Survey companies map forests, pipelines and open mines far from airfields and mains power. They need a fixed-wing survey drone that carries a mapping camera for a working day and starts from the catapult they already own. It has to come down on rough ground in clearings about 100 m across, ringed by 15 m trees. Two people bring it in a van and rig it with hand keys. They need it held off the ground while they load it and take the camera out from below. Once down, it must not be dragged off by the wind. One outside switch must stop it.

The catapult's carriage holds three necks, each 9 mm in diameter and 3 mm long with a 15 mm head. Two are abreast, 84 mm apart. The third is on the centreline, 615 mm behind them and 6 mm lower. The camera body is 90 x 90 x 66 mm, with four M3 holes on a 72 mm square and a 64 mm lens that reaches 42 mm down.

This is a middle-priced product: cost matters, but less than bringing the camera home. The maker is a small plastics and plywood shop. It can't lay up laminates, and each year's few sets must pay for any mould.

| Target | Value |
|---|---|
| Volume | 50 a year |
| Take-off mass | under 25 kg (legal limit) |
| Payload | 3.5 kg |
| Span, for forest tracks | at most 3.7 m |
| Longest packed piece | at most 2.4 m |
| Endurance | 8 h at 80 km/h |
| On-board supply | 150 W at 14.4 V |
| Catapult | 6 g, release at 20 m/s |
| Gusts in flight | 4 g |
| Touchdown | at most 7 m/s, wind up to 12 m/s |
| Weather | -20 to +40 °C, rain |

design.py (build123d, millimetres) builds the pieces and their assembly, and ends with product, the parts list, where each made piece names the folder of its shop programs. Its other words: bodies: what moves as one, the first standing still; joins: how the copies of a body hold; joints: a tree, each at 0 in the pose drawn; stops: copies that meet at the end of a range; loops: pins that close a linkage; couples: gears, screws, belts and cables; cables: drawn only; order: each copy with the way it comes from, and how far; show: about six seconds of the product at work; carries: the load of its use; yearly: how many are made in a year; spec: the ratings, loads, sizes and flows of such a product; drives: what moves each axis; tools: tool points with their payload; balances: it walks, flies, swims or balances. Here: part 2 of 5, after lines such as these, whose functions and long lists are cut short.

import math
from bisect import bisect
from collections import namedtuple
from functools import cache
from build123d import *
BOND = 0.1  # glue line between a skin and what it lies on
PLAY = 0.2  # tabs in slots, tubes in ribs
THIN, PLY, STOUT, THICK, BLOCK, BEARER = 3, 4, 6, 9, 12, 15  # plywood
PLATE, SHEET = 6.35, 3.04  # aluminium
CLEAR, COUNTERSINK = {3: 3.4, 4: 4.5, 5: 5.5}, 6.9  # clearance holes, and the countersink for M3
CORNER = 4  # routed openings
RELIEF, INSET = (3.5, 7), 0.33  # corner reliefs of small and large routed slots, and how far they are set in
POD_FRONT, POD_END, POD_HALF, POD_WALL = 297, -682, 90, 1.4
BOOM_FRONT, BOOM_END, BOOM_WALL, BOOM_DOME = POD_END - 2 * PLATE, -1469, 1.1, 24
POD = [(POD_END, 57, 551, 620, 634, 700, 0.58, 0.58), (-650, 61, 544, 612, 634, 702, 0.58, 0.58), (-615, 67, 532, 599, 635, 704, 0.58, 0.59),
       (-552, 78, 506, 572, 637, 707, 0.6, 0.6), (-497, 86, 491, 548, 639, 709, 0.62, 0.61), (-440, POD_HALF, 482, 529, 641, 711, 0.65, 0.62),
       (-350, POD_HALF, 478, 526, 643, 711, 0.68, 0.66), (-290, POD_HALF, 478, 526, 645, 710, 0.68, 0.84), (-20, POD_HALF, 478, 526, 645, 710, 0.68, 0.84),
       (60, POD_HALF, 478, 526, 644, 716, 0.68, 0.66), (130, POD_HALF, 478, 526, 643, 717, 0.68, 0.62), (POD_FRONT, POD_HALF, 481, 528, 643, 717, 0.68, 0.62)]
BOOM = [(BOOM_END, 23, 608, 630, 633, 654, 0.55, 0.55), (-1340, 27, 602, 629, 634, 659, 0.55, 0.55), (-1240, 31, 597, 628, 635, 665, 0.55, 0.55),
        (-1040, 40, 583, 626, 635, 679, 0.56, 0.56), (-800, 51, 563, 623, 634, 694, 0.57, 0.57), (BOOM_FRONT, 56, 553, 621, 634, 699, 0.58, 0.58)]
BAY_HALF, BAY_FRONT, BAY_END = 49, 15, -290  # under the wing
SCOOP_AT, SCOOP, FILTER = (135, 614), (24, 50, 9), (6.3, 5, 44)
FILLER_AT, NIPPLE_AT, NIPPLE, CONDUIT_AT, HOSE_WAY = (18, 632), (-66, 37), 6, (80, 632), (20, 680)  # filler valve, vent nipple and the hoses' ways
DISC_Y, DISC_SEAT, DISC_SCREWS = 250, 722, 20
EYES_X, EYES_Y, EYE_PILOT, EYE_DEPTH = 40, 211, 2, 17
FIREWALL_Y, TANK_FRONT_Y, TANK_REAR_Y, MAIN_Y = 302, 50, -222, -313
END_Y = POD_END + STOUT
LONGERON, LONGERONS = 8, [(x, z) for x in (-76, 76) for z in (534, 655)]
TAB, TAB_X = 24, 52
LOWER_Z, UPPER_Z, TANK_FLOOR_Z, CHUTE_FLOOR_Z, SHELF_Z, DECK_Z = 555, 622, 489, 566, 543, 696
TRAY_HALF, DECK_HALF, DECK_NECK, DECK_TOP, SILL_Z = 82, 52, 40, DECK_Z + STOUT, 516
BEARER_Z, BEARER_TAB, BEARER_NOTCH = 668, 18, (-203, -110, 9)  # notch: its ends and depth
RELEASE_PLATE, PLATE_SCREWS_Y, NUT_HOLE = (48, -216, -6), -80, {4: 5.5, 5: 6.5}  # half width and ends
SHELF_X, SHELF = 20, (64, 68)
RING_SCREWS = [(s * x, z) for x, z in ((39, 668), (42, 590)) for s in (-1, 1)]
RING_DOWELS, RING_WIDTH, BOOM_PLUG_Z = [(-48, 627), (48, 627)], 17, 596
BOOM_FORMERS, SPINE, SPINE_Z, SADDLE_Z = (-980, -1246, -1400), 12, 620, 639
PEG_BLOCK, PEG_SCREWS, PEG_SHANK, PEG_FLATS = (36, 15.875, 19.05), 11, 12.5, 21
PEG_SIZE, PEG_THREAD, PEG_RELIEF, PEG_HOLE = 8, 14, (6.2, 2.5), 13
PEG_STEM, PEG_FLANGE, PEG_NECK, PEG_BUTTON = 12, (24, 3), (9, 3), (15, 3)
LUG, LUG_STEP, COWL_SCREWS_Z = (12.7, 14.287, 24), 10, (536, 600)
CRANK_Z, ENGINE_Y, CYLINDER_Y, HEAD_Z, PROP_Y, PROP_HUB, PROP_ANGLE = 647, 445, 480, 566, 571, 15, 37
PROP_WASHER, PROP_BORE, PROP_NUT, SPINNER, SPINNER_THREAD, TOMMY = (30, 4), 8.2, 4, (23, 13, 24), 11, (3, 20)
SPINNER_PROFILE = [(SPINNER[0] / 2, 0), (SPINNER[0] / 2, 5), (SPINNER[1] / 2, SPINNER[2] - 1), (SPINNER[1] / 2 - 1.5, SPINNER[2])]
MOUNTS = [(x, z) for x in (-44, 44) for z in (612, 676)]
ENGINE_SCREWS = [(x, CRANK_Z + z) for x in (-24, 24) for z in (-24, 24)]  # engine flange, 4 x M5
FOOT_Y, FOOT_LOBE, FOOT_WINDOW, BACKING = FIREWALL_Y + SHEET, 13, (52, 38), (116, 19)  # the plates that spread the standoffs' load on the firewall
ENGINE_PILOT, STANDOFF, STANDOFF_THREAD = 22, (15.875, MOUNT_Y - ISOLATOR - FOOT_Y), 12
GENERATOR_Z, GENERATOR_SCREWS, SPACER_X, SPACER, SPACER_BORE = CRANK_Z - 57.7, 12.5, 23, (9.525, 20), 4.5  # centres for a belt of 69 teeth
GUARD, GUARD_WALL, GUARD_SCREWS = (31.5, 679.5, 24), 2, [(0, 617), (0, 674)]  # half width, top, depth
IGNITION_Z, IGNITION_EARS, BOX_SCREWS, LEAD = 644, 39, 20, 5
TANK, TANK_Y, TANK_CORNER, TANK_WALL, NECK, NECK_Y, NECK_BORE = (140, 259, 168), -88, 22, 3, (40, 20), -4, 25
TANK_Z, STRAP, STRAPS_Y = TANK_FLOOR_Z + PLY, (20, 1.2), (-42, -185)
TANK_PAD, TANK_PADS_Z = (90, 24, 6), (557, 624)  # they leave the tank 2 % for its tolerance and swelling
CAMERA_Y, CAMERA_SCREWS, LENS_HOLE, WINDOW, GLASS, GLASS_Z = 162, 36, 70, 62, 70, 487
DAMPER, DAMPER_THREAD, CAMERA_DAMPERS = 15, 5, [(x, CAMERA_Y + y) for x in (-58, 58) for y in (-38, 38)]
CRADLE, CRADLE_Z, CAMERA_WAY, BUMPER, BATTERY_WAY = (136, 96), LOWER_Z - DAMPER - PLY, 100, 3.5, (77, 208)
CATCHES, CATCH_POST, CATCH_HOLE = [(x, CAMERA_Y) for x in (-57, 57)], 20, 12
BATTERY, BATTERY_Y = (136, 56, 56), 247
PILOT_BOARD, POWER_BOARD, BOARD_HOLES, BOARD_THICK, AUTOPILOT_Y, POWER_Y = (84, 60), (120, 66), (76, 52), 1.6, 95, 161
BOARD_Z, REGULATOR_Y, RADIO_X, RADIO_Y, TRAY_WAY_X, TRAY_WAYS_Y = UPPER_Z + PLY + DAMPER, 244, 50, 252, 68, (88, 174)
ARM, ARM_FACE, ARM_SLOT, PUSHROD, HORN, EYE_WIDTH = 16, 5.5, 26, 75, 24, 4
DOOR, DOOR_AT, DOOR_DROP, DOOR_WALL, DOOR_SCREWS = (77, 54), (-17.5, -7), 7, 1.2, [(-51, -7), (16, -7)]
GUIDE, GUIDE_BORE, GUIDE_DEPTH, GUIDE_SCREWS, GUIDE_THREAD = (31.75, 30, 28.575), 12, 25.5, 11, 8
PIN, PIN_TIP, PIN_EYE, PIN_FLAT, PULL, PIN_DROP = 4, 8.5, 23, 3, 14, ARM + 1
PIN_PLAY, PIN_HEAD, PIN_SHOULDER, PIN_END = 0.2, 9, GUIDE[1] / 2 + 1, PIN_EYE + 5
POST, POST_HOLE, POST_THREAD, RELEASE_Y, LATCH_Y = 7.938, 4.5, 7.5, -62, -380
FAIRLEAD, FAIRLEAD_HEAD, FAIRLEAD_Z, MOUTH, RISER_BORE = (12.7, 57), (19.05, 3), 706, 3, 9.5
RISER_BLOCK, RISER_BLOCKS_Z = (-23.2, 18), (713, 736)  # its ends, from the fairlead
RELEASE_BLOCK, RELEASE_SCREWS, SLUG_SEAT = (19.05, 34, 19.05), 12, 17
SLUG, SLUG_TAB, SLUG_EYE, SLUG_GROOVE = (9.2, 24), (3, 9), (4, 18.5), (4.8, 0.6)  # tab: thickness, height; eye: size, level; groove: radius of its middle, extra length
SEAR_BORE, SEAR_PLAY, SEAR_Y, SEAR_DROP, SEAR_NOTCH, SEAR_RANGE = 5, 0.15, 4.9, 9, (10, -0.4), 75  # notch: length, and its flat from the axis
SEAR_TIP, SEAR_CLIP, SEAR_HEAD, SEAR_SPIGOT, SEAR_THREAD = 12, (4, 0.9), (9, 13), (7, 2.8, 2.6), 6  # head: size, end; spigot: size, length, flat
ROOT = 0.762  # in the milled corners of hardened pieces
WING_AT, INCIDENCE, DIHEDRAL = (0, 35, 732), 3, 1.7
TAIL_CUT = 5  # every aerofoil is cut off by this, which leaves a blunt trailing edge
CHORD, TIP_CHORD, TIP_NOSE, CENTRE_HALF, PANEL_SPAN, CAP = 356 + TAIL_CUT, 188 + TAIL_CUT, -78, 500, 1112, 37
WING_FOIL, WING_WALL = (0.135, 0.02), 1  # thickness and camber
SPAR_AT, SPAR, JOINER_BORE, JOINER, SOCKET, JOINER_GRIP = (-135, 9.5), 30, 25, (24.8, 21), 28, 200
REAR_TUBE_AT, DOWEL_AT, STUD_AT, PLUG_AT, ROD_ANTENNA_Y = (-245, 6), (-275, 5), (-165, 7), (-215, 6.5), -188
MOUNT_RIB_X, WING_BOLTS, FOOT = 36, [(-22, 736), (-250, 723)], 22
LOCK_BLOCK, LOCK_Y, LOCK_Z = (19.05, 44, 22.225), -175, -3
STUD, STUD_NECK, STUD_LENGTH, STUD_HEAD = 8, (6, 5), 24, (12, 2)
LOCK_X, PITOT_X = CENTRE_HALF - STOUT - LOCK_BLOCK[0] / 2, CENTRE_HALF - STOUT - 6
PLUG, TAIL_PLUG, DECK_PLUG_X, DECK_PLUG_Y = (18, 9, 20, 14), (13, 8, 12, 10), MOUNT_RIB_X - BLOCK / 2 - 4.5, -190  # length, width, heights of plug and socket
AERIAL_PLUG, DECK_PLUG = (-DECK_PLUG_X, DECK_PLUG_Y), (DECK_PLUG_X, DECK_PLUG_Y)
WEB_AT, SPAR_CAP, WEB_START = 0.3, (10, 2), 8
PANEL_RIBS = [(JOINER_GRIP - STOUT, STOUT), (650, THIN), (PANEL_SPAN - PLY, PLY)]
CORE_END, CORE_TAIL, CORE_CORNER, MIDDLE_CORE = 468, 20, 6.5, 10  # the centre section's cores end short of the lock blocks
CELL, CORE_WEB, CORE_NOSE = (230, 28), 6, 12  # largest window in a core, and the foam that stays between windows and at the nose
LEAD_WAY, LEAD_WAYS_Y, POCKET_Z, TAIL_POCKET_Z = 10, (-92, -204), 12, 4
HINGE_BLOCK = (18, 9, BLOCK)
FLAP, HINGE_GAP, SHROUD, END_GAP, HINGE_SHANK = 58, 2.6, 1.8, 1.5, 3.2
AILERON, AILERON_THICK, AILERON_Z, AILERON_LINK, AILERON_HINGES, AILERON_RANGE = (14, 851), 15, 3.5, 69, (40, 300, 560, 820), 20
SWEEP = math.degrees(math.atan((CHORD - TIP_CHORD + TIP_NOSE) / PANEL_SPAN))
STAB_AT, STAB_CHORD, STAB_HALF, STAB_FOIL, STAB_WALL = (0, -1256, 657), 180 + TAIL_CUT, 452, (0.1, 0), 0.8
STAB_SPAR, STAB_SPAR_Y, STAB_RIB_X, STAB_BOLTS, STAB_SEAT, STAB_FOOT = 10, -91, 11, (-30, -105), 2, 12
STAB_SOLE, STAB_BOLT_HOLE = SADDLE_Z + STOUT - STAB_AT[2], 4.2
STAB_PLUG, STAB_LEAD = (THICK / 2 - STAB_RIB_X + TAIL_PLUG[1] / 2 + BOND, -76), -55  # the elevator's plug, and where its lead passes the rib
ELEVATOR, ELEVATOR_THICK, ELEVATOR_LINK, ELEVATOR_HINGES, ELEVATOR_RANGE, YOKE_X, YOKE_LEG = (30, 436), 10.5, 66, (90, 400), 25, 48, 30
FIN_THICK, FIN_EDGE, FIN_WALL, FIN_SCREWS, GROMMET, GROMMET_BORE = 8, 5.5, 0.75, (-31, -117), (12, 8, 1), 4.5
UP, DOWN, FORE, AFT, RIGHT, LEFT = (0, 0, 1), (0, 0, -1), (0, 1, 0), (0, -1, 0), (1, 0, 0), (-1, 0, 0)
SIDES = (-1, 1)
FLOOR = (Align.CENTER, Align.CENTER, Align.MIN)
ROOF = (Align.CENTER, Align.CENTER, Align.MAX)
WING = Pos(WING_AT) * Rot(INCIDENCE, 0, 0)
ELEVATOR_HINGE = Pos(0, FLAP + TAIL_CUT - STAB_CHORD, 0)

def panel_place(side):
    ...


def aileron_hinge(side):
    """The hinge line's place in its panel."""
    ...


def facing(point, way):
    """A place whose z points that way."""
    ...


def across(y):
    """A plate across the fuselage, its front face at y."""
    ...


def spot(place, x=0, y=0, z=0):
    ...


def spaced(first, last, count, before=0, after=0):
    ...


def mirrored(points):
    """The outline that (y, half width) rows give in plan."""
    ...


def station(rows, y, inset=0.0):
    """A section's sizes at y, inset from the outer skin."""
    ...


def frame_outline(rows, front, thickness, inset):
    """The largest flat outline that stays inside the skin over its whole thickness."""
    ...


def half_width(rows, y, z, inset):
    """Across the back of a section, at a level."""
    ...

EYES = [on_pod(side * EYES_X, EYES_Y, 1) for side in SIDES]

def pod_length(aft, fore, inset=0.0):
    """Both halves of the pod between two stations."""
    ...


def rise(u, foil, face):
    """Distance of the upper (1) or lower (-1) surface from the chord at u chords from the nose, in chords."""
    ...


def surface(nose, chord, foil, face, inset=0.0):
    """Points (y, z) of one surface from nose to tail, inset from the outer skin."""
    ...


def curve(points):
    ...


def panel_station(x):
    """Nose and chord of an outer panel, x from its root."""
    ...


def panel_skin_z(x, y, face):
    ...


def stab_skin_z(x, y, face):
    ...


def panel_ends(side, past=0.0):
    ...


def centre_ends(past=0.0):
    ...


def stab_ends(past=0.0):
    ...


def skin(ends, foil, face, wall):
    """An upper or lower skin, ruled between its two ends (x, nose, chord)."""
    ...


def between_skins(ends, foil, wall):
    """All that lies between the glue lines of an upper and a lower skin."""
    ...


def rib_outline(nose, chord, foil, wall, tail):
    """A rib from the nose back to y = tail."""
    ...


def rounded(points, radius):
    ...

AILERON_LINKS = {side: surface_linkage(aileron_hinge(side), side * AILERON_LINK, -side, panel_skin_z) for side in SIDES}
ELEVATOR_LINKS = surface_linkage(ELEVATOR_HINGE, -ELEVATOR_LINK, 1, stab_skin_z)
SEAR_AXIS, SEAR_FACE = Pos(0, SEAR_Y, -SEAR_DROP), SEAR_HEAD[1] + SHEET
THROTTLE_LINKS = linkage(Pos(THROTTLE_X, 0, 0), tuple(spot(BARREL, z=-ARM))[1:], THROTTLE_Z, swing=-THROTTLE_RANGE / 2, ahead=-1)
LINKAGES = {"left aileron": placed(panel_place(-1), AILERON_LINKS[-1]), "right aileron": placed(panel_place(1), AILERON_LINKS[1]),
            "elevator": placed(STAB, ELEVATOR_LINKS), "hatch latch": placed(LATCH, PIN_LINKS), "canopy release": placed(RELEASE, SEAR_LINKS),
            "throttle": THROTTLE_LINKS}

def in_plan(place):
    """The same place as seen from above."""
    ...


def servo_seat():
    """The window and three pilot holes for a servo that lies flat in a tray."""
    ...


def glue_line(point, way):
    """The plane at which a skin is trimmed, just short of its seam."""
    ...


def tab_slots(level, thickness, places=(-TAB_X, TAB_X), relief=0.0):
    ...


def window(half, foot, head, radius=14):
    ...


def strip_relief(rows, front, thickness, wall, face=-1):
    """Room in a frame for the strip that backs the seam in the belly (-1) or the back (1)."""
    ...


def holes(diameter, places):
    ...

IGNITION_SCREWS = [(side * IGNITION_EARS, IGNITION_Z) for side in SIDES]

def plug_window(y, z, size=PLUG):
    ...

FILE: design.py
def make_end_frame():
    with BuildPart() as frame:
        with BuildSketch():
            add(frame_outline(POD, END_Y, STOUT, POD_WALL + BOND))
            add([holes(CLEAR[4], RING_SCREWS), plug_window(0, BOOM_PLUG_Z), tab_slots(CHUTE_FLOOR_Z, PLY + BOND, [0]), window(30, 610, 660)], mode=Mode.SUBTRACT)
        extrude(amount=STOUT)
    return frame.part


BEAM_FRONT = EYES_Y + THICK / 2
BEAM_PILOTS = [across(BEAM_FRONT).inverse() * eye for eye in EYES]


def make_eye_beam():
    foot = LONGERONS[1][1] - 11
    with BuildPart() as beam:
        with BuildSketch():
            add(frame_outline(POD, BEAM_FRONT, THICK, POD_WALL + BOND))
            with Locations((0, foot)):
                Rectangle(200, 200, align=(Align.CENTER, Align.MAX), mode=Mode.SUBTRACT)
            add(window(62, foot - 40, foot + 46, 36), mode=Mode.SUBTRACT)
            add(holes(LONGERON + PLAY, LONGERONS), mode=Mode.SUBTRACT)
        extrude(amount=THICK)
        with Locations(*BEAM_PILOTS):
            Cylinder(EYE_PILOT / 2, EYE_DEPTH, align=ROOF, mode=Mode.SUBTRACT)
    return beam.part


def tabs(y, length, places=(-TAB_X, TAB_X)):
    """Tabs that reach from y forward, or aft if the length is negative."""
    with BuildSketch() as row:
        with Locations(*[(x, y + length / 2) for x in places]):
            Rectangle(TAB, abs(length))
    return row.sketch


def avionics_tray(half, cuts):
    with BuildPart() as tray:
        with BuildSketch():
            Polygon(*mirrored([(FIREWALL_Y - THICK, half), (TANK_FRONT_Y, half)]), align=None)
            add([tabs(FIREWALL_Y - THICK, THICK), tabs(TANK_FRONT_Y, -PLY)])
            add(cuts, mode=Mode.SUBTRACT)
        extrude(amount=PLY)
    return tray.part


def board_screws(y):
    return [(sx * BOARD_HOLES[0] / 2, y + sy * BOARD_HOLES[1] / 2) for sx in SIDES for sy in SIDES]


REGULATOR_SCREWS = [(side * BOX_SCREWS, REGULATOR_Y) for side in SIDES]
RADIO_SCREWS = [(side * RADIO_X, RADIO_Y + end * BOX_SCREWS) for side in SIDES for end in SIDES]


def camera_way(inset=0.0):
    half = CAMERA_WAY / 2 - inset
    return window(half, CAMERA_Y - half, CAMERA_Y + half, 7 - inset)


def lower_tray_blank():
    with BuildSketch() as strap_slots:
        with Locations(*[(0, BATTERY_Y + end * (BATTERY[1] / 2 + 2)) for end in SIDES]):
            Rectangle(STRAP[0] + 2, 4)
    return avionics_tray(POD_HALF - POD_WALL - BOND, [camera_way(), holes(CLEAR[3], CAMERA_DAMPERS + RADIO_SCREWS), holes(CLEAR[4], CATCHES), holes(14, [BATTERY_WAY]),
                                                      holes(10, REGULATOR_SCREWS), strap_slots.sketch])


def make_lower_tray():
    """Camera and battery hang under it and the radios stand on it; all their screws, and the regulator's, are reached through the hatches."""
    with BuildPart() as tray:
        add(lower_tray_blank())
        with Locations(*[facing((x, y, 0), DOWN) for x, y in RADIO_SCREWS]):
            CounterSinkHole(CLEAR[3] / 2, COUNTERSINK / 2, PLY, 90)
    return tray.part


def make_camera_bumper():
    """Lines the tray's opening, and takes the camera's push at the launch."""
    with BuildPart() as bumper:
        with BuildSketch():
            add(camera_way())
            add(camera_way(BUMPER), mode=Mode.SUBTRACT)
        extrude(amount=PLY)
    return bumper.part


def make_upper_tray():
    screws = board_screws(AUTOPILOT_Y) + board_screws(POWER_Y) + REGULATOR_SCREWS
    ways = [(side * TRAY_WAY_X, y) for side in SIDES for y in TRAY_WAYS_Y]
    return avionics_tray(TRAY_HALF, [holes(CLEAR[3], screws), holes(22, ways), holes(40, [(0, AUTOPILOT_Y), (0, POWER_Y)])])


def make_tank_floor():
    with BuildPart() as floor:
        with BuildSketch():
            Polygon(*mirrored([(TANK_FRONT_Y - PLY, 44), (TANK_REAR_Y, 44)]), align=None)
            add([tabs(TANK_FRONT_Y - PLY, PLY, [0]), tabs(TANK_REAR_Y, -PLY, [0])])
            add(window(24, STRAPS_Y[1] + 25, STRAPS_Y[0] - 25), mode=Mode.SUBTRACT)
        extrude(amount=PLY)
    return floor.part


def make_parachute_floor():
    with BuildPart() as floor:
        with BuildSketch():
            Polygon(*mirrored([(MAIN_Y - STOUT, 66), (-540, 66), (-620, 44), (END_Y, 20)]), align=None)
            add([tabs(MAIN_Y - STOUT, STOUT), tabs(END_Y, -STOUT, [0])])
            add([window(44, -385, -335), holes(56, [(0, y) for y in (-440, -515)]), holes(40, [(0, -585)])], mode=Mode.SUBTRACT)
        extrude(amount=PLY)
    return floor.part


def make_throttle_shelf():
    with BuildPart() as shelf:
        with BuildSketch():
            with Locations((SHELF_X, FIREWALL_Y)):
                Rectangle(*SHELF, align=(Align.CENTER, Align.MIN))
            add(tabs(FIREWALL_Y, -THICK, [SHELF_X]))
            add(in_plan(THROTTLE_LINKS.base) * servo_seat(), mode=Mode.SUBTRACT)
        extrude(amount=STOUT)
    return shelf.part


WING_NUTS = [(side * MOUNT_RIB_X, y) for y, _ in WING_BOLTS for side in SIDES]
PLATE_NUTS = [(side * MOUNT_RIB_X, PLATE_SCREWS_Y) for side in SIDES]
GUIDE_BOLTS = [(side * GUIDE_SCREWS, LATCH_Y) for side in SIDES] + [(0, RELEASE_Y + end * RELEASE_SCREWS) for end in SIDES]


def make_wing_bearer():
    """Takes the lift and the canopy's pull into the tank frames; the notch clears servo and socket."""
    aft, fore, depth = BEARER_NOTCH
    with BuildPart() as bearer:
        with BuildSketch():
            with Locations(((TANK_FRONT_Y - PLY + TANK_REAR_Y) / 2, BEARER_Z)):
                Rectangle(TANK_FRONT_Y - PLY - TANK_REAR_Y, DECK_Z - BEARER_Z, align=(Align.CENTER, Align.MIN))
                Rectangle(TANK_FRONT_Y + PLY - TANK_REAR_Y, BEARER_TAB, align=(Align.CENTER, Align.MIN))
            add(rounded([(aft, DECK_Z - depth), (fore, DECK_Z - depth), (fore, DECK_Z + depth), (aft, DECK_Z + depth)], CORNER), mode=Mode.SUBTRACT)
            reliefs = [(y + way * INSET * RELIEF[1], BEARER_Z + BEARER_TAB + INSET * RELIEF[1]) for y, way in ((TANK_FRONT_Y - PLY, 1), (TANK_REAR_Y, -1))]
            add([holes(RELIEF[1], reliefs), holes(8, [HOSE_WAY])], mode=Mode.SUBTRACT)
        extrude(amount=BEARER)
        for y, thread in ((WING_BOLTS[0][0], 5), (PLATE_SCREWS_Y, 4)):
            with Locations(facing((y, BEARER_Z, BEARER / 2), FORE)):
                Cylinder(NUT_HOLE[thread] / 2, DECK_Z - BEARER_Z, align=FLOOR, mode=Mode.SUBTRACT)
    return bearer.part


def servo_tray(outline, name, cuts):
    """A plate under which a lock and its servo hang."""
    with BuildPart() as tray:
        with BuildSketch():
            add(outline)
            add([in_plan(LINKAGES[name].base) * servo_seat(), *cuts], mode=Mode.SUBTRACT)
        extrude(amount=STOUT)
    return tray.part


def make_deck():
    outline = rounded(mirrored([(TANK_REAR_Y, DECK_HALF), (BAY_END, DECK_HALF), (MAIN_Y + 6, DECK_NECK), (MAIN_Y - 10, DECK_NECK), (LATCH_Y - 22, 20)]), 1)
    return servo_tray(outline, "hatch latch", [holes(NUT_HOLE[5], WING_NUTS[2:]), holes(CLEAR[4], GUIDE_BOLTS[:2]), holes(GUIDE_BORE + 1.5, [(0, LATCH_Y)])])


def make_release_plate():
    """It lifts out with the canopy release, and uncovers the tank's stopper."""
    plugs = [Pos(place) * Rot(0, 0, 90) * plug_window(0, 0) for place in (AERIAL_PLUG, DECK_PLUG)]
    return servo_tray(window(*RELEASE_PLATE, 8), "canopy release",
                      [holes(CLEAR[5], WING_NUTS[:2]), holes(CLEAR[4], PLATE_NUTS + GUIDE_BOLTS[2:]), holes(RISER_BORE + 1, [(0, RELEASE_Y)]), *plugs])


def ring(front, rows):
    with BuildSketch() as band:
        add(frame_outline(rows, front, 0, 0))
        add(frame_outline(POD, POD_END, 0, RING_WIDTH), mode=Mode.SUBTRACT)
    return band.sketch


def make_pod_ring():
    with BuildPart() as band:
        with BuildSketch():
            add(ring(POD_END, POD))
            add([holes(CLEAR[4], RING_SCREWS), holes(4.2, RING_DOWELS)], mode=Mode.SUBTRACT)
        extrude(amount=PLATE)
    return band.part


RING_TOP = BOOM[-1][5]


def make_boom_ring():
    with BuildPart() as band:
        with BuildSketch():
            add(ring(BOOM_FRONT, BOOM))
            add(holes(4, RING_SCREWS + RING_DOWELS), mode=Mode.SUBTRACT)
        extrude(amount=PLATE)
        with Locations(facing((0, RING_TOP - RING_WIDTH - 2, PLATE / 2), FORE)):
            Cylinder(1.5, 30, align=FLOOR, mode=Mode.SUBTRACT)
    return band.part


def boom_frame(front, thickness, cuts):
    with BuildPart() as frame:
        with BuildSketch():
            add(frame_outline(BOOM, front, thickness, BOOM_WALL + BOND))
            add([holes(SPINE + PLAY, [(0, SPINE_Z)]), *cuts], mode=Mode.SUBTRACT)
            if front in BOOM_FORMERS:
                add(strip_relief(BOOM, front, thickness, BOOM_WALL), mode=Mode.SUBTRACT)
            if front == BOOM_FORMERS[0]:
                add(strip_relief(BOOM, front, thickness, BOOM_WALL, 1), mode=Mode.SUBTRACT)
        extrude(amount=thickness)
    return frame.part


def make_boom_frame():
    return boom_frame(BOOM_FRONT, STOUT, [holes(CLEAR[4], RING_SCREWS), plug_window(0, BOOM_PLUG_Z), holes(38, [(0, 657)])])


def make_middle_former():
    return boom_frame(BOOM_FORMERS[0], PLY, [holes(34, [(0, 652)]), holes(20, [(0, BOOM_PLUG_Z + 1)])])


def make_tail_former():
    return boom_frame(BOOM_FORMERS[1], PLY, [tab_slots(SADDLE_Z, STOUT, [0]), holes(9, [(side * 17, SPINE_Z + 6) for side in SIDES])])


def make_last_former():
    return boom_frame(BOOM_FORMERS[2], PLY, [window(40, SADDLE_Z, SADDLE_Z + 40, 2)])


STAB_NUTS = [(side * STAB_RIB_X, STAB_AT[1] + y) for side in SIDES for y in STAB_BOLTS]


def make_tail_saddle():
    """It reaches from skin to skin."""
    front = BOOM_FORMERS[1] - PLY
    with BuildPart() as saddle:
        with BuildSketch():
            Polygon(*mirrored([(y, half_width(BOOM, y, SADDLE_Z + STOUT, BOOM_WALL + BOND)) for y in spaced(front, BOOM_FORMERS[2] - PLY, 5)]), align=None)
            add(tabs(front, PLY, [0]))
            add([holes(NUT_HOLE[4], STAB_NUTS), Pos(STAB_PLUG[0], STAB_AT[1] + STAB_PLUG[1]) * Rot(0, 0, 90) * plug_window(0, 0, TAIL_PLUG)], mode=Mode.SUBTRACT)
        extrude(amount=STOUT)
    return saddle.part


# ---------------------------------------------------------------- fittings of the pod


def blind(diameter, depth, pitch=0.0):
    """A drilled hole down from z = 0, with the drill's point; with a pitch it is tapped, and drilled three pitches deeper."""
    core, floor = (diameter - pitch) / 2, -depth - 3 * pitch
    steps = [(diameter / 2, -depth), (core, -depth)] if pitch else []
    with BuildPart() as hole:
        with BuildSketch(Plane.XZ):
            Polygon((0, 0), (0, floor - 0.6 * core), (core, floor), *steps[::-1], (diameter / 2, 0), align=None)
        revolve(axis=Axis.Z)
    return hole.part


def make_peg_block():
    with BuildPart() as block:
        Box(*PEG_BLOCK, align=FLOOR)
        Cylinder(PEG_SIZE / 2, PEG_BLOCK[2], align=FLOOR, mode=Mode.SUBTRACT)
        with Locations(*[facing((side * PEG_SCREWS, 0, PEG_BLOCK[2] / 2), FORE) for side in SIDES]):
            Cylinder(2, PEG_BLOCK[1], mode=Mode.SUBTRACT)
    return block.part


def turned(profile):
    """A solid of revolution about z from (radius, z) corners."""
    with BuildPart() as part:
        with BuildSketch(Plane.XZ):
            Polygon(*profile, align=None)
        revolve(axis=Axis.Z)
    return part.part


def make_launch_peg():
    flange = -PEG_SHANK - PEG_FLANGE[1]
    neck = flange - PEG_NECK[1]
    end = neck - PEG_BUTTON[1]
    with BuildPart() as peg:
        add(turned([(0, end), (PEG_BUTTON[0] / 2 - 1, end), (PEG_BUTTON[0] / 2, end + 1), (PEG_BUTTON[0] / 2, neck), (PEG_NECK[0] / 2, neck), (PEG_NECK[0] / 2, flange),
                    (PEG_FLANGE[0] / 2, flange), (PEG_FLANGE[0] / 2, -PEG_SHANK), (PEG_STEM / 2, -PEG_SHANK), (PEG_STEM / 2, 0), (PEG_RELIEF[0] / 2, 0), (PEG_RELIEF[0] / 2, PEG_RELIEF[1]),
                    (PEG_SIZE / 2, PEG_RELIEF[1]), (PEG_SIZE / 2, PEG_THREAD - 1), (PEG_SIZE / 2 - 1, PEG_THREAD), (0, PEG_THREAD)]))
        Box(PEG_FLATS, 40, 60, mode=Mode.INTERSECT)
    return peg.part


def make_cowling_lug():
    with BuildPart() as lug:
        with Locations((0, 0, LUG_STEP / 2)):
            Box(*LUG)
        Cylinder(2, LUG[0], rotation=(0, 90, 0), mode=Mode.SUBTRACT)
        with Locations((0, 0, LUG_STEP)):
            Cylinder(2, LUG[1], rotation=(90, 0, 0), mode=Mode.SUBTRACT)
    return lug.part


def make_window_frame():
    with BuildPart() as frame:
        with Locations((0, CAMERA_Y, GLASS_Z + 4)):
            Cylinder(GLASS / 2 + 4, 20, align=ROOF)
            Cylinder(WINDOW / 2, 20, align=ROOF, mode=Mode.SUBTRACT)
            Cylinder(GLASS / 2 + 1, 4, align=ROOF, mode=Mode.SUBTRACT)
        add(pod_length(CAMERA_Y - 50, CAMERA_Y + 50, POD_WALL + BOND), mode=Mode.INTERSECT)
    return frame.part


def make_window_gasket():
    with BuildPart() as gasket:
        with BuildSketch():
            Circle(GLASS / 2 + 0.5)
            Circle(WINDOW / 2, mode=Mode.SUBTRACT)
        extrude(amount=1)
    return gasket.part


def make_antenna_pad():
    with BuildPart() as pad:
        with Locations((0, DISC_Y, DISC_SEAT)):
            Cylinder(30, 15, align=ROOF)
            Cylinder(5, 15, align=ROOF, mode=Mode.SUBTRACT)
        with Locations(*[(side * DISC_SCREWS, DISC_Y, DISC_SEAT) for side in SIDES]):
            Cylinder(CLEAR[3] / 2, 15, align=ROOF, mode=Mode.SUBTRACT)
            with Locations((0, 0, -2.5)):
                Cylinder(3.5, 15, align=ROOF, mode=Mode.SUBTRACT)
        add(pod_length(DISC_Y - 40, DISC_Y + 40, -BOND), mode=Mode.SUBTRACT)
    return pad.part


SCOOP_PLACE = Pos(POD_HALF, *SCOOP_AT)


def make_air_scoop():
    """Open at the front; it feeds cooling air to the avionics."""
    length, height, proud = SCOOP
    lip = proud - 1.5 - FILTER[0]
    with BuildPart() as scoop:
        with BuildSketch():
            Polygon((0, -length / 2), (2, -length / 2), (proud, length / 4), (proud, length / 2), (0, length / 2), align=None)
        extrude(amount=height / 2, both=True)
        with BuildSketch():
            Polygon((0, 2 - length / 2), (1.5, 5 - length / 2), (proud - 1.5, length / 4 + 0.5), (proud - 1.5, length / 2), (lip, length / 2),
                    (lip, length / 4), (0, length / 4), align=None)
        extrude(amount=height / 2 - 3, both=True, mode=Mode.SUBTRACT)
    return scoop.part


def scoop_filter():
    """Cut oversize and pushed into the scoop's mouth, against its taper; it pulls out to be washed"""
    with BuildPart() as plug:
        with Locations((SCOOP[2] - 1.5, SCOOP[0] / 4 + 0.5, 0)):
            Box(*FILTER, align=(Align.MAX, Align.MIN, Align.CENTER))
    return plug.part


def make_camera_cradle():  # the catch posts pass it with 2 mm of room all round
    with BuildPart() as cradle:
        with BuildSketch():
            with Locations((0, CAMERA_Y)):
                RectangleRounded(*CRADLE, 8)
                Circle(LENS_HOLE / 2, mode=Mode.SUBTRACT)
                with GridLocations(2 * CAMERA_SCREWS, 2 * CAMERA_SCREWS, 2, 2):
                    Circle(CLEAR[3] / 2, mode=Mode.SUBTRACT)
            add([holes(CLEAR[3], CAMERA_DAMPERS), holes(CATCH_HOLE, CATCHES)], mode=Mode.SUBTRACT)
        extrude(amount=PLY)
    return cradle.part


def circuit_board(size):
    with BuildPart() as board:
        with BuildSketch():
            Rectangle(*size)
            with GridLocations(*BOARD_HOLES, 2, 2):
                Circle(1.6, mode=Mode.SUBTRACT)
        extrude(amount=BOARD_THICK)
    return board.part


def make_autopilot_board():
    return circuit_board(PILOT_BOARD)


def make_power_board():
    return circuit_board(POWER_BOARD)


def tank_body(inset=0.0):
    with BuildPart() as body:
        with Locations((0, TANK_Y, TANK_Z + inset)):
            Box(*(size - 2 * inset for size in TANK), align=FLOOR)
        fillet(body.edges(), TANK_CORNER - inset)
        with Locations((0, NECK_Y, TANK_Z + TANK[2] + NECK[1] - inset)):
            Cylinder(NECK[0] / 2 - inset, 2 * NECK[1], align=ROOF)
        root, rim = body.edges().filter_by(lambda e: e.geom_type == GeomType.CIRCLE and e.is_closed).sort_by(Axis.Z)
        fillet(rim, 5 - inset)
        fillet(root, 3 + inset)
    return body.part


def make_tank_pad():
    with BuildPart() as pad:
        with BuildSketch():
            RectangleRounded(*TANK_PAD[:2], CORNER)
        extrude(amount=TANK_PAD[2])
    return pad.part


def make_fuel_tank():  # 5.3 litres
    with BuildPart() as tank:
        add(tank_body())
        add(tank_body(TANK_WALL), mode=Mode.SUBTRACT)
        with Locations((0, NECK_Y, TANK_Z + TANK[2] + NECK[1])):
            Cylinder(NECK_BORE / 2, NECK[1], mode=Mode.SUBTRACT)
    return tank.part


# ---------------------------------------------------------------- hatch latch and canopy release


def make_pin_guide():
    with BuildPart() as guide:
        Box(*GUIDE, align=ROOF)
        Cylinder(GUIDE_BORE / 2, GUIDE_DEPTH, align=ROOF, mode=Mode.SUBTRACT)
        chamfer(guide.edges().filter_by(GeomType.CIRCLE).sort_by(Axis.Z)[-1], 0.5)
        with Locations((0, 0, -PIN_DROP)):
            Cylinder(PIN / 2, GUIDE[1], rotation=(90, 0, 0), mode=Mode.SUBTRACT)
        with Locations(*[(side * GUIDE_SCREWS, 0) for side in SIDES]):
            add(blind(4, GUIDE_THREAD, 0.7), mode=Mode.SUBTRACT)
    return guide.part


def make_lock_pin():
    """Along z, which points the way that it is pulled."""
    shank = (PIN - PIN_PLAY) / 2
    with BuildPart() as pin:
        add(turned([(0, -PIN_TIP), (shank - 0.7, -PIN_TIP), (shank, 0.7 - PIN_TIP), (shank, PIN_SHOULDER), (PIN_HEAD / 2, PIN_SHOULDER), (PIN_HEAD / 2, PIN_END), (0, PIN_END)]))
        fillet(pin.edges().filter_by(GeomType.CIRCLE).group_by(Axis.Z)[-2].sort_by(SortBy.RADIUS)[0], 0.5)
        split(bisect_by=Plane.YZ.offset(PIN_FLAT), keep=Keep.BOTTOM)
        with Locations((0, 0, PIN_EYE)):
            Cylinder(1.5, PIN_HEAD, rotation=(0, 90, 0), mode=Mode.SUBTRACT)
    return pin.part


POST_FOOT = DECK_Z - GUIDE_DEPTH
HATCH_POST_TOP = round(station(POD, LATCH_Y, POD_WALL)[4] - 0.3, 1)


def make_hatch_post():
    length = HATCH_POST_TOP - POST_FOOT
    with BuildPart() as post:
        add(turned([(0, 0), (POST / 2 - 1, 0), (POST / 2, 1), (POST / 2, length), (0, length)]))
        with Locations((0, 0, length)):
            add(blind(3, POST_THREAD, 0.5), mode=Mode.SUBTRACT)
        with Locations((0, 0, GUIDE_DEPTH - PIN_DROP)):
            Cylinder(POST_HOLE / 2, 2 * POST, rotation=(90, 0, 0), mode=Mode.SUBTRACT)
    return post.part


def make_fairlead():
    """It takes the riser's side pull, so that the slug is only pulled straight up."""
    (diameter, length), (head, rim) = FAIRLEAD, FAIRLEAD_HEAD
    with BuildPart() as fairlead:
        add(turned([(RISER_BORE / 2, 0), (diameter / 2 - 0.5, 0), (diameter / 2, 0.5), (diameter / 2, length - rim), (head / 2, length - rim), (head / 2, length), (RISER_BORE / 2, length)]))
        fillet(fairlead.edges().filter_by(GeomType.CIRCLE).group_by(Axis.Z)[-1].sort_by(SortBy.RADIUS)[0], MOUTH)
    return fairlead.part


def make_riser_block():
    """Two of them hold the fairlead between the wing's mount ribs, against the spar; the pitot's lead passes the notch."""
    with BuildPart() as block:
        with BuildSketch():
            add(patch((BLOCK / 2 - MOUNT_RIB_X, MOUNT_RIB_X - BLOCK / 2), RISER_BLOCK))
            Circle((FAIRLEAD[0] + BOND) / 2, mode=Mode.SUBTRACT)
            add(holes(10, [(20, RISER_BLOCK[0])]), mode=Mode.SUBTRACT)
        extrude(amount=BLOCK)
    return block.part


def make_release_block():
    """The riser's slug drops into the seat, and the sear's bore cuts the seat's side."""
    with BuildPart() as block:
        Box(*RELEASE_BLOCK, align=ROOF)
        Cylinder(RISER_BORE / 2, SLUG_SEAT, align=ROOF, mode=Mode.SUBTRACT)
        chamfer(block.edges().filter_by(GeomType.CIRCLE).sort_by(Axis.Z)[-1], 0.5)
        with Locations(SEAR_AXIS):
            Cylinder(SEAR_BORE / 2, RELEASE_BLOCK[0], rotation=(0, 90, 0), mode=Mode.SUBTRACT)
        with Locations(*[(0, end * RELEASE_SCREWS) for end in SIDES]):
            add(blind(4, GUIDE_THREAD, 0.7), mode=Mode.SUBTRACT)
    return block.part


SEAR_END, CLIP_Z = SEAR_HEAD[1] + SEAR_SPIGOT[1], -RELEASE_BLOCK[0] / 2 - BOND


def make_release_sear():
    """Its round side lies in the slug's groove; turned, its notch lets the slug go."""
    shank, head, spigot, groove = (SEAR_BORE - SEAR_PLAY) / 2, SEAR_HEAD[0] / 2, SEAR_SPIGOT[0] / 2, SEAR_CLIP[0] / 2
    with BuildPart() as sear:
        add(turned([(0, -SEAR_TIP), (shank - 0.4, -SEAR_TIP), (shank, 0.4 - SEAR_TIP), (shank, CLIP_Z - SEAR_CLIP[1]), (groove, CLIP_Z - SEAR_CLIP[1]), (groove, CLIP_Z), (shank, CLIP_Z),
                    (shank, -CLIP_Z), (head, -CLIP_Z), (head, SEAR_HEAD[1]), (spigot, SEAR_HEAD[1]), (spigot, SEAR_END), (0, SEAR_END)]))
        with BuildSketch(Plane.XZ), Locations((SEAR_NOTCH[1], 0)):
            RectangleRounded(SEAR_BORE, SEAR_NOTCH[0], ROOT, align=(Align.MIN, Align.CENTER))
        extrude(amount=SEAR_BORE, both=True, mode=Mode.SUBTRACT)
        with Locations((SEAR_SPIGOT[2], 0, SEAR_HEAD[1])):
            Box(head, 2 * head, SEAR_SPIGOT[1], align=(Align.MIN, Align.CENTER, Align.MIN), mode=Mode.SUBTRACT)
        with Locations((0, 0, SEAR_END)):
            add(blind(3, SEAR_THREAD, 0.5), mode=Mode.SUBTRACT)
    return sear.part


LEVER_TURN = 90 + SEAR_RANGE / 2
LEVER_EYE = tuple(spot(Rot(0, 0, LEVER_TURN), ARM))[:2]

def make_sear_lever():
    with BuildPart() as lever_arm:
        with BuildSketch():
            Circle(7)
            with Locations(Location((LEVER_EYE[0] / 2, LEVER_EYE[1] / 2, 0), LEVER_TURN)):
                SlotCenterToCenter(ARM, 8)
            add(holes(3, [LEVER_EYE]), mode=Mode.SUBTRACT)
            add(holes(SEAR_SPIGOT[0] + BOND, [(0, 0)]) - patch((SEAR_SPIGOT[2] + BOND / 2, 7), (-7, 7)), mode=Mode.SUBTRACT)
        extrude(amount=SHEET)
    return lever_arm.part


GROOVE_Z = SLUG_SEAT - SEAR_DROP


def make_riser_slug():
    """Round, so that it locks however it is turned. It sinks down the fairlead by its weight, and the ring then lies on the mouth."""
    diameter, length = SLUG
    with BuildPart() as slug:
        with BuildSketch(Plane.XZ):
            Polygon((0, 0), (diameter / 2 - 1, 0), (diameter / 2, 1), (diameter / 2, length - 1), (diameter / 2 - 1, length), (0, length), align=None)
            with Locations((SLUG_GROOVE[0], GROOVE_Z)):
                SlotCenterToCenter(SLUG_GROOVE[1], SEAR_BORE, 90, mode=Mode.SUBTRACT)
        revolve(axis=Axis.Z)
        with BuildSketch(Plane.XZ), Locations(*[(side * (SLUG_TAB[0] + diameter) / 2, length) for side in SIDES]):
            RectangleRounded(diameter, 2 * SLUG_TAB[1], ROOT)
        extrude(amount=diameter, both=True, mode=Mode.SUBTRACT)
        with Locations((0, 0, SLUG_EYE[1])):
            Cylinder(SLUG_EYE[0] / 2, diameter, rotation=(0, 90, 0), mode=Mode.SUBTRACT)
    return slug.part


# ---------------------------------------------------------------- engine installation


TENSION_SCREWS = [(side * SPACER_X, GENERATOR_Z) for side in SIDES]


def make_engine_plate():
    (x, low), high = MOUNTS[2], MOUNTS[3][1]
    with BuildPart() as plate:
        with BuildSketch():
            add(rounded([(-SPACER_X - 10, GENERATOR_Z - 14), (SPACER_X + 10, GENERATOR_Z - 14), (x + 11, low - 6), (x + 11, high + 11), (-x - 11, high + 11), (-x - 11, low - 6)], 11))
            add([holes(ENGINE_PILOT, [(0, CRANK_Z)]), holes(CLEAR[5], MOUNTS + ENGINE_SCREWS), holes(4, TENSION_SCREWS + GUARD_SCREWS),
                 holes(16, [(side * (x - 2), CRANK_Z - 2) for side in SIDES])], mode=Mode.SUBTRACT)
        extrude(amount=PLATE)
    return plate.part


def make_foot_plate():  # on the firewall's front; it also carries the ignition module
    (x, low), high = MOUNTS[2], MOUNTS[3][1]
    with BuildPart() as plate:
        with BuildSketch():
            add([patch((-x - 4, x + 4), (low, high)), holes(2 * FOOT_LOBE, MOUNTS)])
            add([window(FOOT_WINDOW[0] / 2, IGNITION_Z - FOOT_WINDOW[1] / 2, IGNITION_Z + FOOT_WINDOW[1] / 2, 8), holes(CLEAR[5], MOUNTS), holes(3, IGNITION_SCREWS)], mode=Mode.SUBTRACT)
        extrude(amount=SHEET)
    return plate.part


def make_backing_bar():  # behind the firewall
    with BuildPart() as bar:
        with BuildSketch():
            RectangleRounded(*BACKING, 6)
            add(holes(CLEAR[5], [(x, 0) for x, _ in MOUNTS[::2]]), mode=Mode.SUBTRACT)
        extrude(amount=SHEET)
    return bar.part


def make_engine_standoff():
    diameter, length = STANDOFF
    with BuildPart() as standoff:
        Cylinder(diameter / 2, length, align=FLOOR)
        chamfer(standoff.edges().filter_by(GeomType.CIRCLE), 0.5)
        with Locations(facing((0, 0, length), UP), facing((0, 0, 0), DOWN)):
            add(blind(5, STANDOFF_THREAD, 0.8), mode=Mode.SUBTRACT)
    return standoff.part


def make_generator_plate():  # slotted for the belt's tension
    with BuildPart() as plate:
        with BuildSketch():
            RectangleRounded(2 * SPACER_X + 12, 22, 6)
            Circle(18)
            Circle(5, mode=Mode.SUBTRACT)
            with GridLocations(2 * GENERATOR_SCREWS, 0, 2, 1):
                Circle(CLEAR[3] / 2, mode=Mode.SUBTRACT)
            with GridLocations(2 * SPACER_X, 0, 2, 1):
                SlotCenterToCenter(5, CLEAR[4], 90, mode=Mode.SUBTRACT)
        extrude(amount=SHEET)
    return plate.part


def make_generator_spacer():
    with BuildPart() as spacer:
        Cylinder(SPACER[0] / 2, SPACER[1], align=FLOOR)
        Cylinder(SPACER_BORE / 2, SPACER[1], align=FLOOR, mode=Mode.SUBTRACT)
    return spacer.part


def make_belt_guard():  # it slides off aft over the generator
    half, top, depth = GUARD

    def outline(inset):
        return window(half - inset, GENERATOR_Z - 16 + inset, top - inset, 6 - inset) + holes(45 - 2 * inset, [(0, GENERATOR_Z)])

    with BuildPart() as guard:
        extrude(outline(0), depth, dir=UP)
        extrude(outline(GUARD_WALL), depth - GUARD_WALL, dir=UP, mode=Mode.SUBTRACT)
        extrude(outline(GUARD_WALL) & (window(half, 0, GENERATOR_Z + 14, 1) + holes(41, [(0, GENERATOR_Z)])), depth, dir=UP, mode=Mode.SUBTRACT)
        extrude(holes(9.5, GUARD_SCREWS), depth, dir=UP)
        extrude(holes(CLEAR[4], GUARD_SCREWS), depth, dir=UP, mode=Mode.SUBTRACT)
    return guard.part


def make_propeller_washer():
    with BuildPart() as washer:
        Cylinder(PROP_WASHER[0] / 2, PROP_WASHER[1], align=FLOOR)
        chamfer(washer.edges().sort_by(Axis.Z)[-1], 1)
        Cylinder(PROP_BORE / 2, PROP_WASHER[1], align=FLOOR, mode=Mode.SUBTRACT)
    return washer.part


def make_spinner_nut():
    """It locks the propeller nut, and is tightened by a tommy bar."""
    base, _, length = SPINNER
    with BuildPart() as spinner:
        add(turned([(0, 0), *SPINNER_PROFILE, (0, length)]))
        with Locations(facing((0, 0, 0), DOWN)):
            add(blind(8, SPINNER_THREAD, 1.25), mode=Mode.SUBTRACT)
        with Locations((0, 0, TOMMY[1])):
            Cylinder(TOMMY[0] / 2, base, rotation=(0, 90, 0), mode=Mode.SUBTRACT)
    return spinner.part


# ---------------------------------------------------------------- wing and stabiliser skins


def in_wing(x, y, z):
    """Where a point of the aircraft lies in the plan of the centre section."""
    return tuple(spot(WING.inverse(), x, y, z))[:2]


def trimmed_skin(ends, foil, face, wall, openings):
    with BuildPart() as part:
        add(skin(ends, foil, face, wall))
        extrude(Pos(0, 0, -50) * openings, 100, dir=UP, mode=Mode.SUBTRACT)
        if ends[0][2] == ends[1][2]:
            split(bisect_by=Plane((0, TAIL_CUT - ends[0][2], 0), z_dir=FORE))
        split(bisect_by=glue_line((0, 0, 0), (0, 0, face)))
    return part.part


@cache
def centre_openings(face):
    level = WING_AT[2] + 20 * face
    with BuildSketch() as openings:
        add(holes(FAIRLEAD[0] + 1, [in_wing(0, RELEASE_Y, level + 4 * (face > 0))]))
        add(holes(8, [(PITOT_X, 1)]))
        if face > 0:
            add(holes(12, [in_wing(side * MOUNT_RIB_X, y, seat + 12) for side in SIDES for y, seat in WING_BOLTS]))
            add(holes(8, [(side * LOCK_X, STUD_AT[0]) for side in SIDES]))
        else:
            with Locations(*[in_wing(x, y, level) for x, y in WING_NUTS]):
                SlotCenterToCenter(FOOT, BLOCK + 2, 90)
            with Locations(in_wing(*AERIAL_PLUG, level), in_wing(*DECK_PLUG, level)):
                SlotCenterToCenter(PLUG[0], PLUG[1] + 2, 90)
            add(holes(11, [(side * LOCK_X, ROD_ANTENNA_Y) for side in SIDES]))
    return openings.sketch


def make_centre_upper_skin():
    return trimmed_skin(centre_ends(-BOND), WING_FOIL, 1, WING_WALL, centre_openings(1))


def make_centre_lower_skin():
    return trimmed_skin(centre_ends(-BOND), WING_FOIL, -1, WING_WALL, centre_openings(-1))


def flap_opening(hinge, side, span):
    first, last = sorted((side * (span[0] - END_GAP), side * (span[1] + END_GAP)))
    return in_plan(hinge) * rounded([(first, -FLAP - 8), (last, -FLAP - 8), (last, -SHROUD), (first, -SHROUD)], 1.7)


def door_outline(hand, grow=0.0):
    with BuildSketch() as outline:
        with Locations((hand * DOOR_AT[0], DOOR_AT[1])):
            RectangleRounded(DOOR[0] + 2 * grow, DOOR[1] + 2 * grow, 5 + grow)
    return outline.sketch


def door_opening(links, hand):
    return in_plan(links.base * Pos(0, 0, -DOOR_DROP)) * door_outline(hand, 0.5)


@cache
def panel_openings(side, face):
    with BuildSketch() as openings:
        add(flap_opening(aileron_hinge(side), side, AILERON))
        add(rounded([(x, nose - chord + ahead) for ahead, way in ((TAIL_CUT, 1), (-1, -1)) for x, nose, chord in panel_ends(side, 8)[::way]], 1.7))
        if face < 0:
            add(door_opening(AILERON_LINKS[side], -side))
    return openings.sketch


def panel_skin(side, face):
    return trimmed_skin(panel_ends(side, -BOND), WING_FOIL, face, WING_WALL, panel_openings(side, face))


def make_left_wing_upper_skin():
    return panel_skin(-1, 1)


def make_left_wing_lower_skin():
    return panel_skin(-1, -1)


def make_right_wing_upper_skin():
    return panel_skin(1, 1)


def make_right_wing_lower_skin():
    return panel_skin(1, -1)


@cache
def stab_openings(face):
    with BuildSketch() as openings:
        add([flap_opening(ELEVATOR_HINGE, side, ELEVATOR) for side in SIDES])
        with Locations(*[(side * STAB_RIB_X, y) for side in SIDES for y in STAB_BOLTS]):
            if face > 0:
                Circle(4.25)
            else:
                SlotCenterToCenter(STAB_FOOT, THICK + 2, 90)
        if face < 0:
            add(door_opening(ELEVATOR_LINKS, 1))
            with Locations(STAB_PLUG):
                RectangleRounded(TAIL_PLUG[1] + 2, TAIL_PLUG[0] + 2, 1.7)
    return openings.sketch


def make_stabiliser_upper_skin():
    return trimmed_skin(stab_ends(-BOND), STAB_FOIL, 1, STAB_WALL, stab_openings(1))


def make_stabiliser_lower_skin():
    return trimmed_skin(stab_ends(-BOND), STAB_FOIL, -1, STAB_WALL, stab_openings(-1))


def tip_cap(side):
    """A rounded cap that closes the panel, built from the panel's end."""
    nose, chord = panel_station(PANEL_SPAN)
    wires = []
    for out, front, back, height in ((0, 0, 0, 1), (0.3, 0.015, 0.012, 0.95), (0.6, 0.05, 0.08, 0.8), (0.85, 0.12, 0.25, 0.58), (1, 0.24, 0.5, 0.3)):
        length = (chord - TAIL_CUT) * (1 - front - back)
        foil = (WING_FOIL[0] * height * chord / length, WING_FOIL[1] * chord / length)
        upper, lower = ([(side * out * CAP, y, z + face * 0.0015 * k * k) for k, (y, z) in enumerate(surface(nose - front * chord, length, foil, face))] for face in (1, -1))
        wires.append(Wire([curve(upper[::-1] + lower[1:]), Edge.make_line(lower[-1], upper[-1])]))
    with BuildPart() as cap:
        add(Solid.make_loft(wires))
    return cap.part


def make_left_tip_cap():
    return tip_cap(-1)


def make_right_tip_cap():
    return tip_cap(1)


# ---------------------------------------------------------------- ribs and spars


def lightening(*slots):
    """Slots (y, z, length, height)."""
    with BuildSketch() as pattern:
        for y, z, length, height in slots:
            with Locations((y, z)):
                SlotOverall(length, height)
    return pattern.sketch


def centre_outline():
    return rib_outline(0, CHORD, WING_FOIL, WING_WALL, 20 - CHORD)


def centre_tubes():
    return [holes(SPAR + PLAY, [SPAR_AT]), holes(LONGERON + PLAY, [REAR_TUBE_AT])]


def make_wing_mount_rib():
    """Its feet stand on release plate and deck, and the wing bolts pass down through it."""
    with BuildPart() as rib:
        with BuildSketch():
            with Locations(Location((*WING_AT[1:], 0), INCIDENCE)):
                add(centre_outline())
                add([*centre_tubes(), holes(12, [(LEAD_WAYS_Y[0], 5)]), lightening((-192, 7, 50, 18))], mode=Mode.SUBTRACT)
            for y, seat in WING_BOLTS:
                with Locations((y, DECK_TOP)):
                    Rectangle(FOOT, 16, align=(Align.CENTER, Align.MIN))
                with Locations((y, seat)):
                    Rectangle(12, 30, align=(Align.CENTER, Align.MIN), mode=Mode.SUBTRACT)
        extrude(amount=BLOCK)
        with Locations(*[facing((y, DECK_TOP, BLOCK / 2), FORE) for y, _ in WING_BOLTS]):
            Cylinder(CLEAR[5] / 2, 60, align=FLOOR, mode=Mode.SUBTRACT)
    return rib.part


def make_centre_end_rib():
    with BuildPart() as rib:
        with BuildSketch():
            add(centre_outline())
            add([*centre_tubes(), holes(STUD + 0.5, [STUD_AT]), holes(6.2, [DOWEL_AT]), plug_window(*PLUG_AT), lightening((-76, 4, 60, 22))], mode=Mode.SUBTRACT)
        extrude(amount=STOUT)
    return rib.part


def make_root_rib():
    with BuildPart() as rib:
        with BuildSketch():
            add(rib_outline(*panel_station(STOUT), WING_FOIL, WING_WALL, 20 - CHORD))
            add([holes(SOCKET + PLAY, [SPAR_AT]), holes(STUD + PLAY, [STUD_AT]), holes(6.1, [DOWEL_AT]), plug_window(*PLUG_AT), lightening((-60, 4, 56, 22))], mode=Mode.SUBTRACT)
        extrude(amount=STOUT)
    return rib.part


def cap_line(x, face):
    """The point at x of the line along which a spar cap's outer face runs."""
    nose, chord = panel_station(x)
    return Vector(x, nose - WEB_AT * chord, face * (chord * rise(WEB_AT, WING_FOIL, face) - WING_WALL - 0.25))


def cap_place(side, face):
    root, tip = (Vector(side * p.X, p.Y, p.Z) for p in (cap_line(WEB_START, face), cap_line(PANEL_SPAN - 1, face)))
    way = (tip - root).normalized()
    return Plane(root, x_dir=way, z_dir=Vector(0, 0, -face) + way * (face * way.Z)).location


def web_place(side):
    """The web stands on edge along the caps, its origin over the panel's root."""
    root, tip = cap_line(0, 1), cap_line(PANEL_SPAN, 1)
    way = Vector(side * (tip.X - root.X), tip.Y - root.Y, 0).normalized()
    return Plane((0, root.Y, 0), x_dir=way, z_dir=way.cross(Vector(UP))).location * Pos(0, 0, -THIN / 2)


WEB_STRETCH = math.hypot(1, (cap_line(PANEL_SPAN, 1).Y - cap_line(0, 1).Y) / PANEL_SPAN)
LAP_Z = 5  # where ribs and web are halved


def panel_rib(number):
    x, thickness = PANEL_RIBS[number]
    outer = x + thickness
    nose, chord = panel_station(outer)
    spar = spot(aileron_hinge(1), 0, HINGE_GAP + PLY)
    tail = spar.Y + (outer - spar.X) * math.tan(math.radians(SWEEP)) if x < AILERON[1] else nose - chord + 18
    with BuildPart() as rib:
        with BuildSketch():
            add(rib_outline(nose, chord, WING_FOIL, WING_WALL, tail))
            y = cap_line(x + thickness / 2, 1).Y
            with Locations((y, LAP_Z)):
                Rectangle(THIN + 2 * PLAY, 40, align=(Align.CENTER, Align.MAX), mode=Mode.SUBTRACT)
            for face in SIDES:
                with Locations((y, cap_line(outer, face).Z + face * (10 - SPAR_CAP[1]))):
                    Rectangle(SPAR_CAP[0] + 2 * PLAY, 20, mode=Mode.SUBTRACT)
            if number == 0:
                add(holes(SOCKET + 2 * PLAY, [tuple(spot(panel_place(1).inverse() * WING, CENTRE_HALF + x + STOUT / 2, *SPAR_AT))[1:]]), mode=Mode.SUBTRACT)
            if outer < PANEL_SPAN:
                add(lightening((nose - 0.16 * chord, 0.011 * chord, 0.14 * chord, 0.055 * chord), (nose - 0.56 * chord, 0.02 * chord, 0.19 * chord, 0.05 * chord)), mode=Mode.SUBTRACT)
        extrude(amount=thickness)
    return rib.part


def make_socket_rib():
    return panel_rib(0)


def make_middle_rib():
    return panel_rib(1)


def make_tip_rib():
    return panel_rib(2)


def make_shear_web():
    corners = [(x * WEB_STRETCH, cap_line(x, face).Z - face * SPAR_CAP[1]) for x, face in ((WEB_START, -1), (PANEL_SPAN - 1, -1), (PANEL_SPAN - 1, 1), (WEB_START, 1))]
    with BuildPart() as web:
        with BuildSketch():
            Polygon(*corners, align=None)
            for x, thickness in PANEL_RIBS:
                with Locations(((x + thickness / 2) * WEB_STRETCH, LAP_Z)):
                    Rectangle(thickness + PLAY + BOND, 40, align=(Align.CENTER, Align.MIN), mode=Mode.SUBTRACT)
        extrude(amount=THIN)
    return web.part


def make_socket_block():
    """Fills the gap between joiner socket and shear web, from the root rib to the socket rib."""
    ends, back = (STOUT, PANEL_RIBS[0][0] + 0.5), SPAR_AT[0] + SOCKET / 2 + BOND
    with BuildPart() as block:
        with BuildSketch():
            Polygon(*[(x, back) for x in ends], *[(x, cap_line(x, 1).Y - THIN / 2 - BOND) for x in ends[::-1]], align=None)
        extrude(amount=BLOCK)
    return block.part


def hinge_spar(hinge, stations, skin_z, wall, hinges):
    """The strip that closes a wing or stabiliser ahead of its hinge line."""
    def edge(x, face):
        point = spot(hinge, x, HINGE_GAP)
        return x, skin_z(point.X, point.Y, face) - point.Z - face * (wall + BOND)

    with BuildPart() as spar:
        with BuildSketch():
            Polygon(*[edge(x, -1) for x in stations], *[edge(x, 1) for x in stations[::-1]], align=None)
            add(holes(HINGE_SHANK + BOND, [(x, 0) for x in hinges]), mode=Mode.SUBTRACT)
        extrude(amount=PLY)
    return spar.part


def make_aileron_spar():
    return hinge_spar(aileron_hinge(1), spaced(WEB_START, AILERON[1] - 5, 3), panel_skin_z, WING_WALL, AILERON_HINGES)


def make_elevator_spar():
    return hinge_spar(ELEVATOR_HINGE, [side * (STAB_HALF - BLOCK) for side in SIDES], stab_skin_z, STAB_WALL, [side * x for side in SIDES for x in ELEVATOR_HINGES])


def make_hinge_block():
    """It lies on the hinge spar, and takes the rest of a hinge's shank."""
    with BuildPart() as block:
        with BuildSketch():
            Rectangle(*HINGE_BLOCK[:2])
            Circle((HINGE_SHANK + BOND) / 2, mode=Mode.SUBTRACT)
        extrude(amount=HINGE_BLOCK[2])
    return block.part


def stab_outline(tail=ELEVATOR_HINGE.position.Y + HINGE_GAP + PLY):
    with BuildSketch() as outline:
        add(rib_outline(0, STAB_CHORD, STAB_FOIL, STAB_WALL, tail))
        add(holes(STAB_SPAR + PLAY, [(STAB_SPAR_Y, 0)]), mode=Mode.SUBTRACT)
    return outline.sketch


def make_stabiliser_mount_rib():
    with BuildPart() as rib:
        with BuildSketch():
            add(stab_outline())
            add(lightening((STAB_LEAD, 0, 24, 8)), mode=Mode.SUBTRACT)
            with Locations(*[(y, STAB_SOLE) for y in STAB_BOLTS]):
                Rectangle(STAB_FOOT, 7, align=(Align.CENTER, Align.MIN))
            with Locations(*[(y, STAB_SEAT) for y in STAB_BOLTS]):
                Rectangle(8.5, 10, align=(Align.CENTER, Align.MIN), mode=Mode.SUBTRACT)
        extrude(amount=THICK)
        with Locations(*[facing((y, STAB_SOLE, THICK / 2), FORE) for y in STAB_BOLTS]):
            Cylinder(STAB_BOLT_HOLE / 2, 30, align=FLOOR, mode=Mode.SUBTRACT)
    return rib.part


def make_stabiliser_end_rib():
    with BuildPart() as rib:
        with BuildSketch():
            add(stab_outline(18 - STAB_CHORD))
            add(holes(5, [(y, 0) for y in FIN_SCREWS]), mode=Mode.SUBTRACT)
        extrude(amount=BLOCK)
    return rib.part


def make_lock_block():
    """Takes a panel's stud, its lock screw and a rod antenna."""
    with BuildPart() as block:
        with Locations((0, LOCK_Y, LOCK_Z)):
            Box(*LOCK_BLOCK, align=FLOOR)
        with Locations((0, *STUD_AT)):
            Cylinder((STUD + PLAY) / 2, LOCK_BLOCK[0], rotation=(0, 90, 0), mode=Mode.SUBTRACT)
            Cylinder(2, LOCK_BLOCK[2], align=FLOOR, mode=Mode.SUBTRACT)
        with Locations((0, ROD_ANTENNA_Y, LOCK_Z)):
            Cylinder(3, LOCK_BLOCK[2], align=FLOOR, mode=Mode.SUBTRACT)
    return block.part


def make_lock_stud():
    """From the face of the root rib inboard along z; the lock screw bears on its neck."""
    neck = CENTRE_HALF - LOCK_X
    first, last = neck - STUD_NECK[1] / 2, neck + STUD_NECK[1] / 2
    with BuildPart() as stud:
        add(turned([(0, -STOUT - STUD_HEAD[1]), (STUD_HEAD[0] / 2, -STOUT - STUD_HEAD[1]), (STUD_HEAD[0] / 2, -STOUT), (STUD / 2, -STOUT), (STUD / 2, first),
                    (STUD_NECK[0] / 2, first), (STUD_NECK[0] / 2, last), (STUD / 2, last), (STUD / 2, STUD_LENGTH - 1), (STUD / 2 - 1, STUD_LENGTH), (0, STUD_LENGTH)]))
    return stud.part


# ---------------------------------------------------------------- foam cores

# Lattices of rigid closed-cell foam, bonded to both skins. They back the leading-edge seams, and leave the wing's skins free over 28 mm at most
# but for a few wider spots. Over 28 mm they buckle at about 18 MPa, over the wider spots at 11 to 4; 4 g at 40 C gives 10.
Core = namedtuple("Core", "ends foil wall plan windows pockets roof", defaults=((), 0))


def foam_core(core):
    with BuildPart() as part:
        with BuildSketch(Plane.XY.offset(-40)):
            add(core.plan)
            add(core.windows, mode=Mode.SUBTRACT)
        extrude(amount=80)
        add(between_skins(core.ends, core.foil, core.wall), mode=Mode.INTERSECT)
        for pocket in core.pockets:
            extrude(Pos(0, 0, core.roof) * pocket, 60, dir=DOWN, mode=Mode.SUBTRACT)
    return part.part


def patch(xs, ys, radius=0.0):
    """The rectangle between two values of x and two of y."""
    with BuildSketch() as area:
        with Locations((sum(xs) / 2, sum(ys) / 2)):
            Rectangle(abs(xs[1] - xs[0]), abs(ys[1] - ys[0]))
        if radius:
            fillet(area.vertices(), radius)
    return area.sketch


def band(side, span, front, back):
    """The plan between two lines y(x)."""
    corners = [(side * x, line(x)) for line, way in ((back, 1), (front, -1)) for x in span[::way]]
    with BuildSketch() as plan:
        Polygon(*corners[::side], align=None)
    return plan.sketch


def cells(side, span, front, back, nose=CORE_WEB):
    """The windows that leave a lattice between two lines y(x)."""
    def edge(x, share):
        return (front(x) - nose) * (1 - share) + back(x) * share

    windows, stations = [], spaced(span[0] + CORE_WEB, span[1], math.ceil((span[1] - span[0]) / CELL[0]) + 1)
    for first, last in zip(stations, stations[1:]):
        rows, ends = math.ceil((edge(first, 0) - edge(first, 1)) / (CELL[1] + CORE_WEB)), (first, last - CORE_WEB)
        for row in range(rows):
            fore, aft = [(side * x, edge(x, row / rows)) for x in ends], [(side * x, edge(x, (row + 1) / rows) + CORE_WEB) for x in ends]
            windows.append(rounded(aft + fore[::-1], CORE_CORNER))
    return windows


CORE_SPANS = dict(zip(("root", "inner", "outer"), zip([12] + [sum(rib) + PLAY for rib in PANEL_RIBS], [x - PLAY for x, _ in PANEL_RIBS])))
CAP_ROOM = SPAR_CAP[0] / 2 + PLAY


def nose_core(side, bay):
    lines = (side, CORE_SPANS[bay], lambda x: panel_station(x)[0], lambda x: cap_line(x, 1).Y + CAP_ROOM)
    return Core(panel_ends(side), WING_FOIL, WING_WALL, band(*lines), cells(*lines, CORE_NOSE))
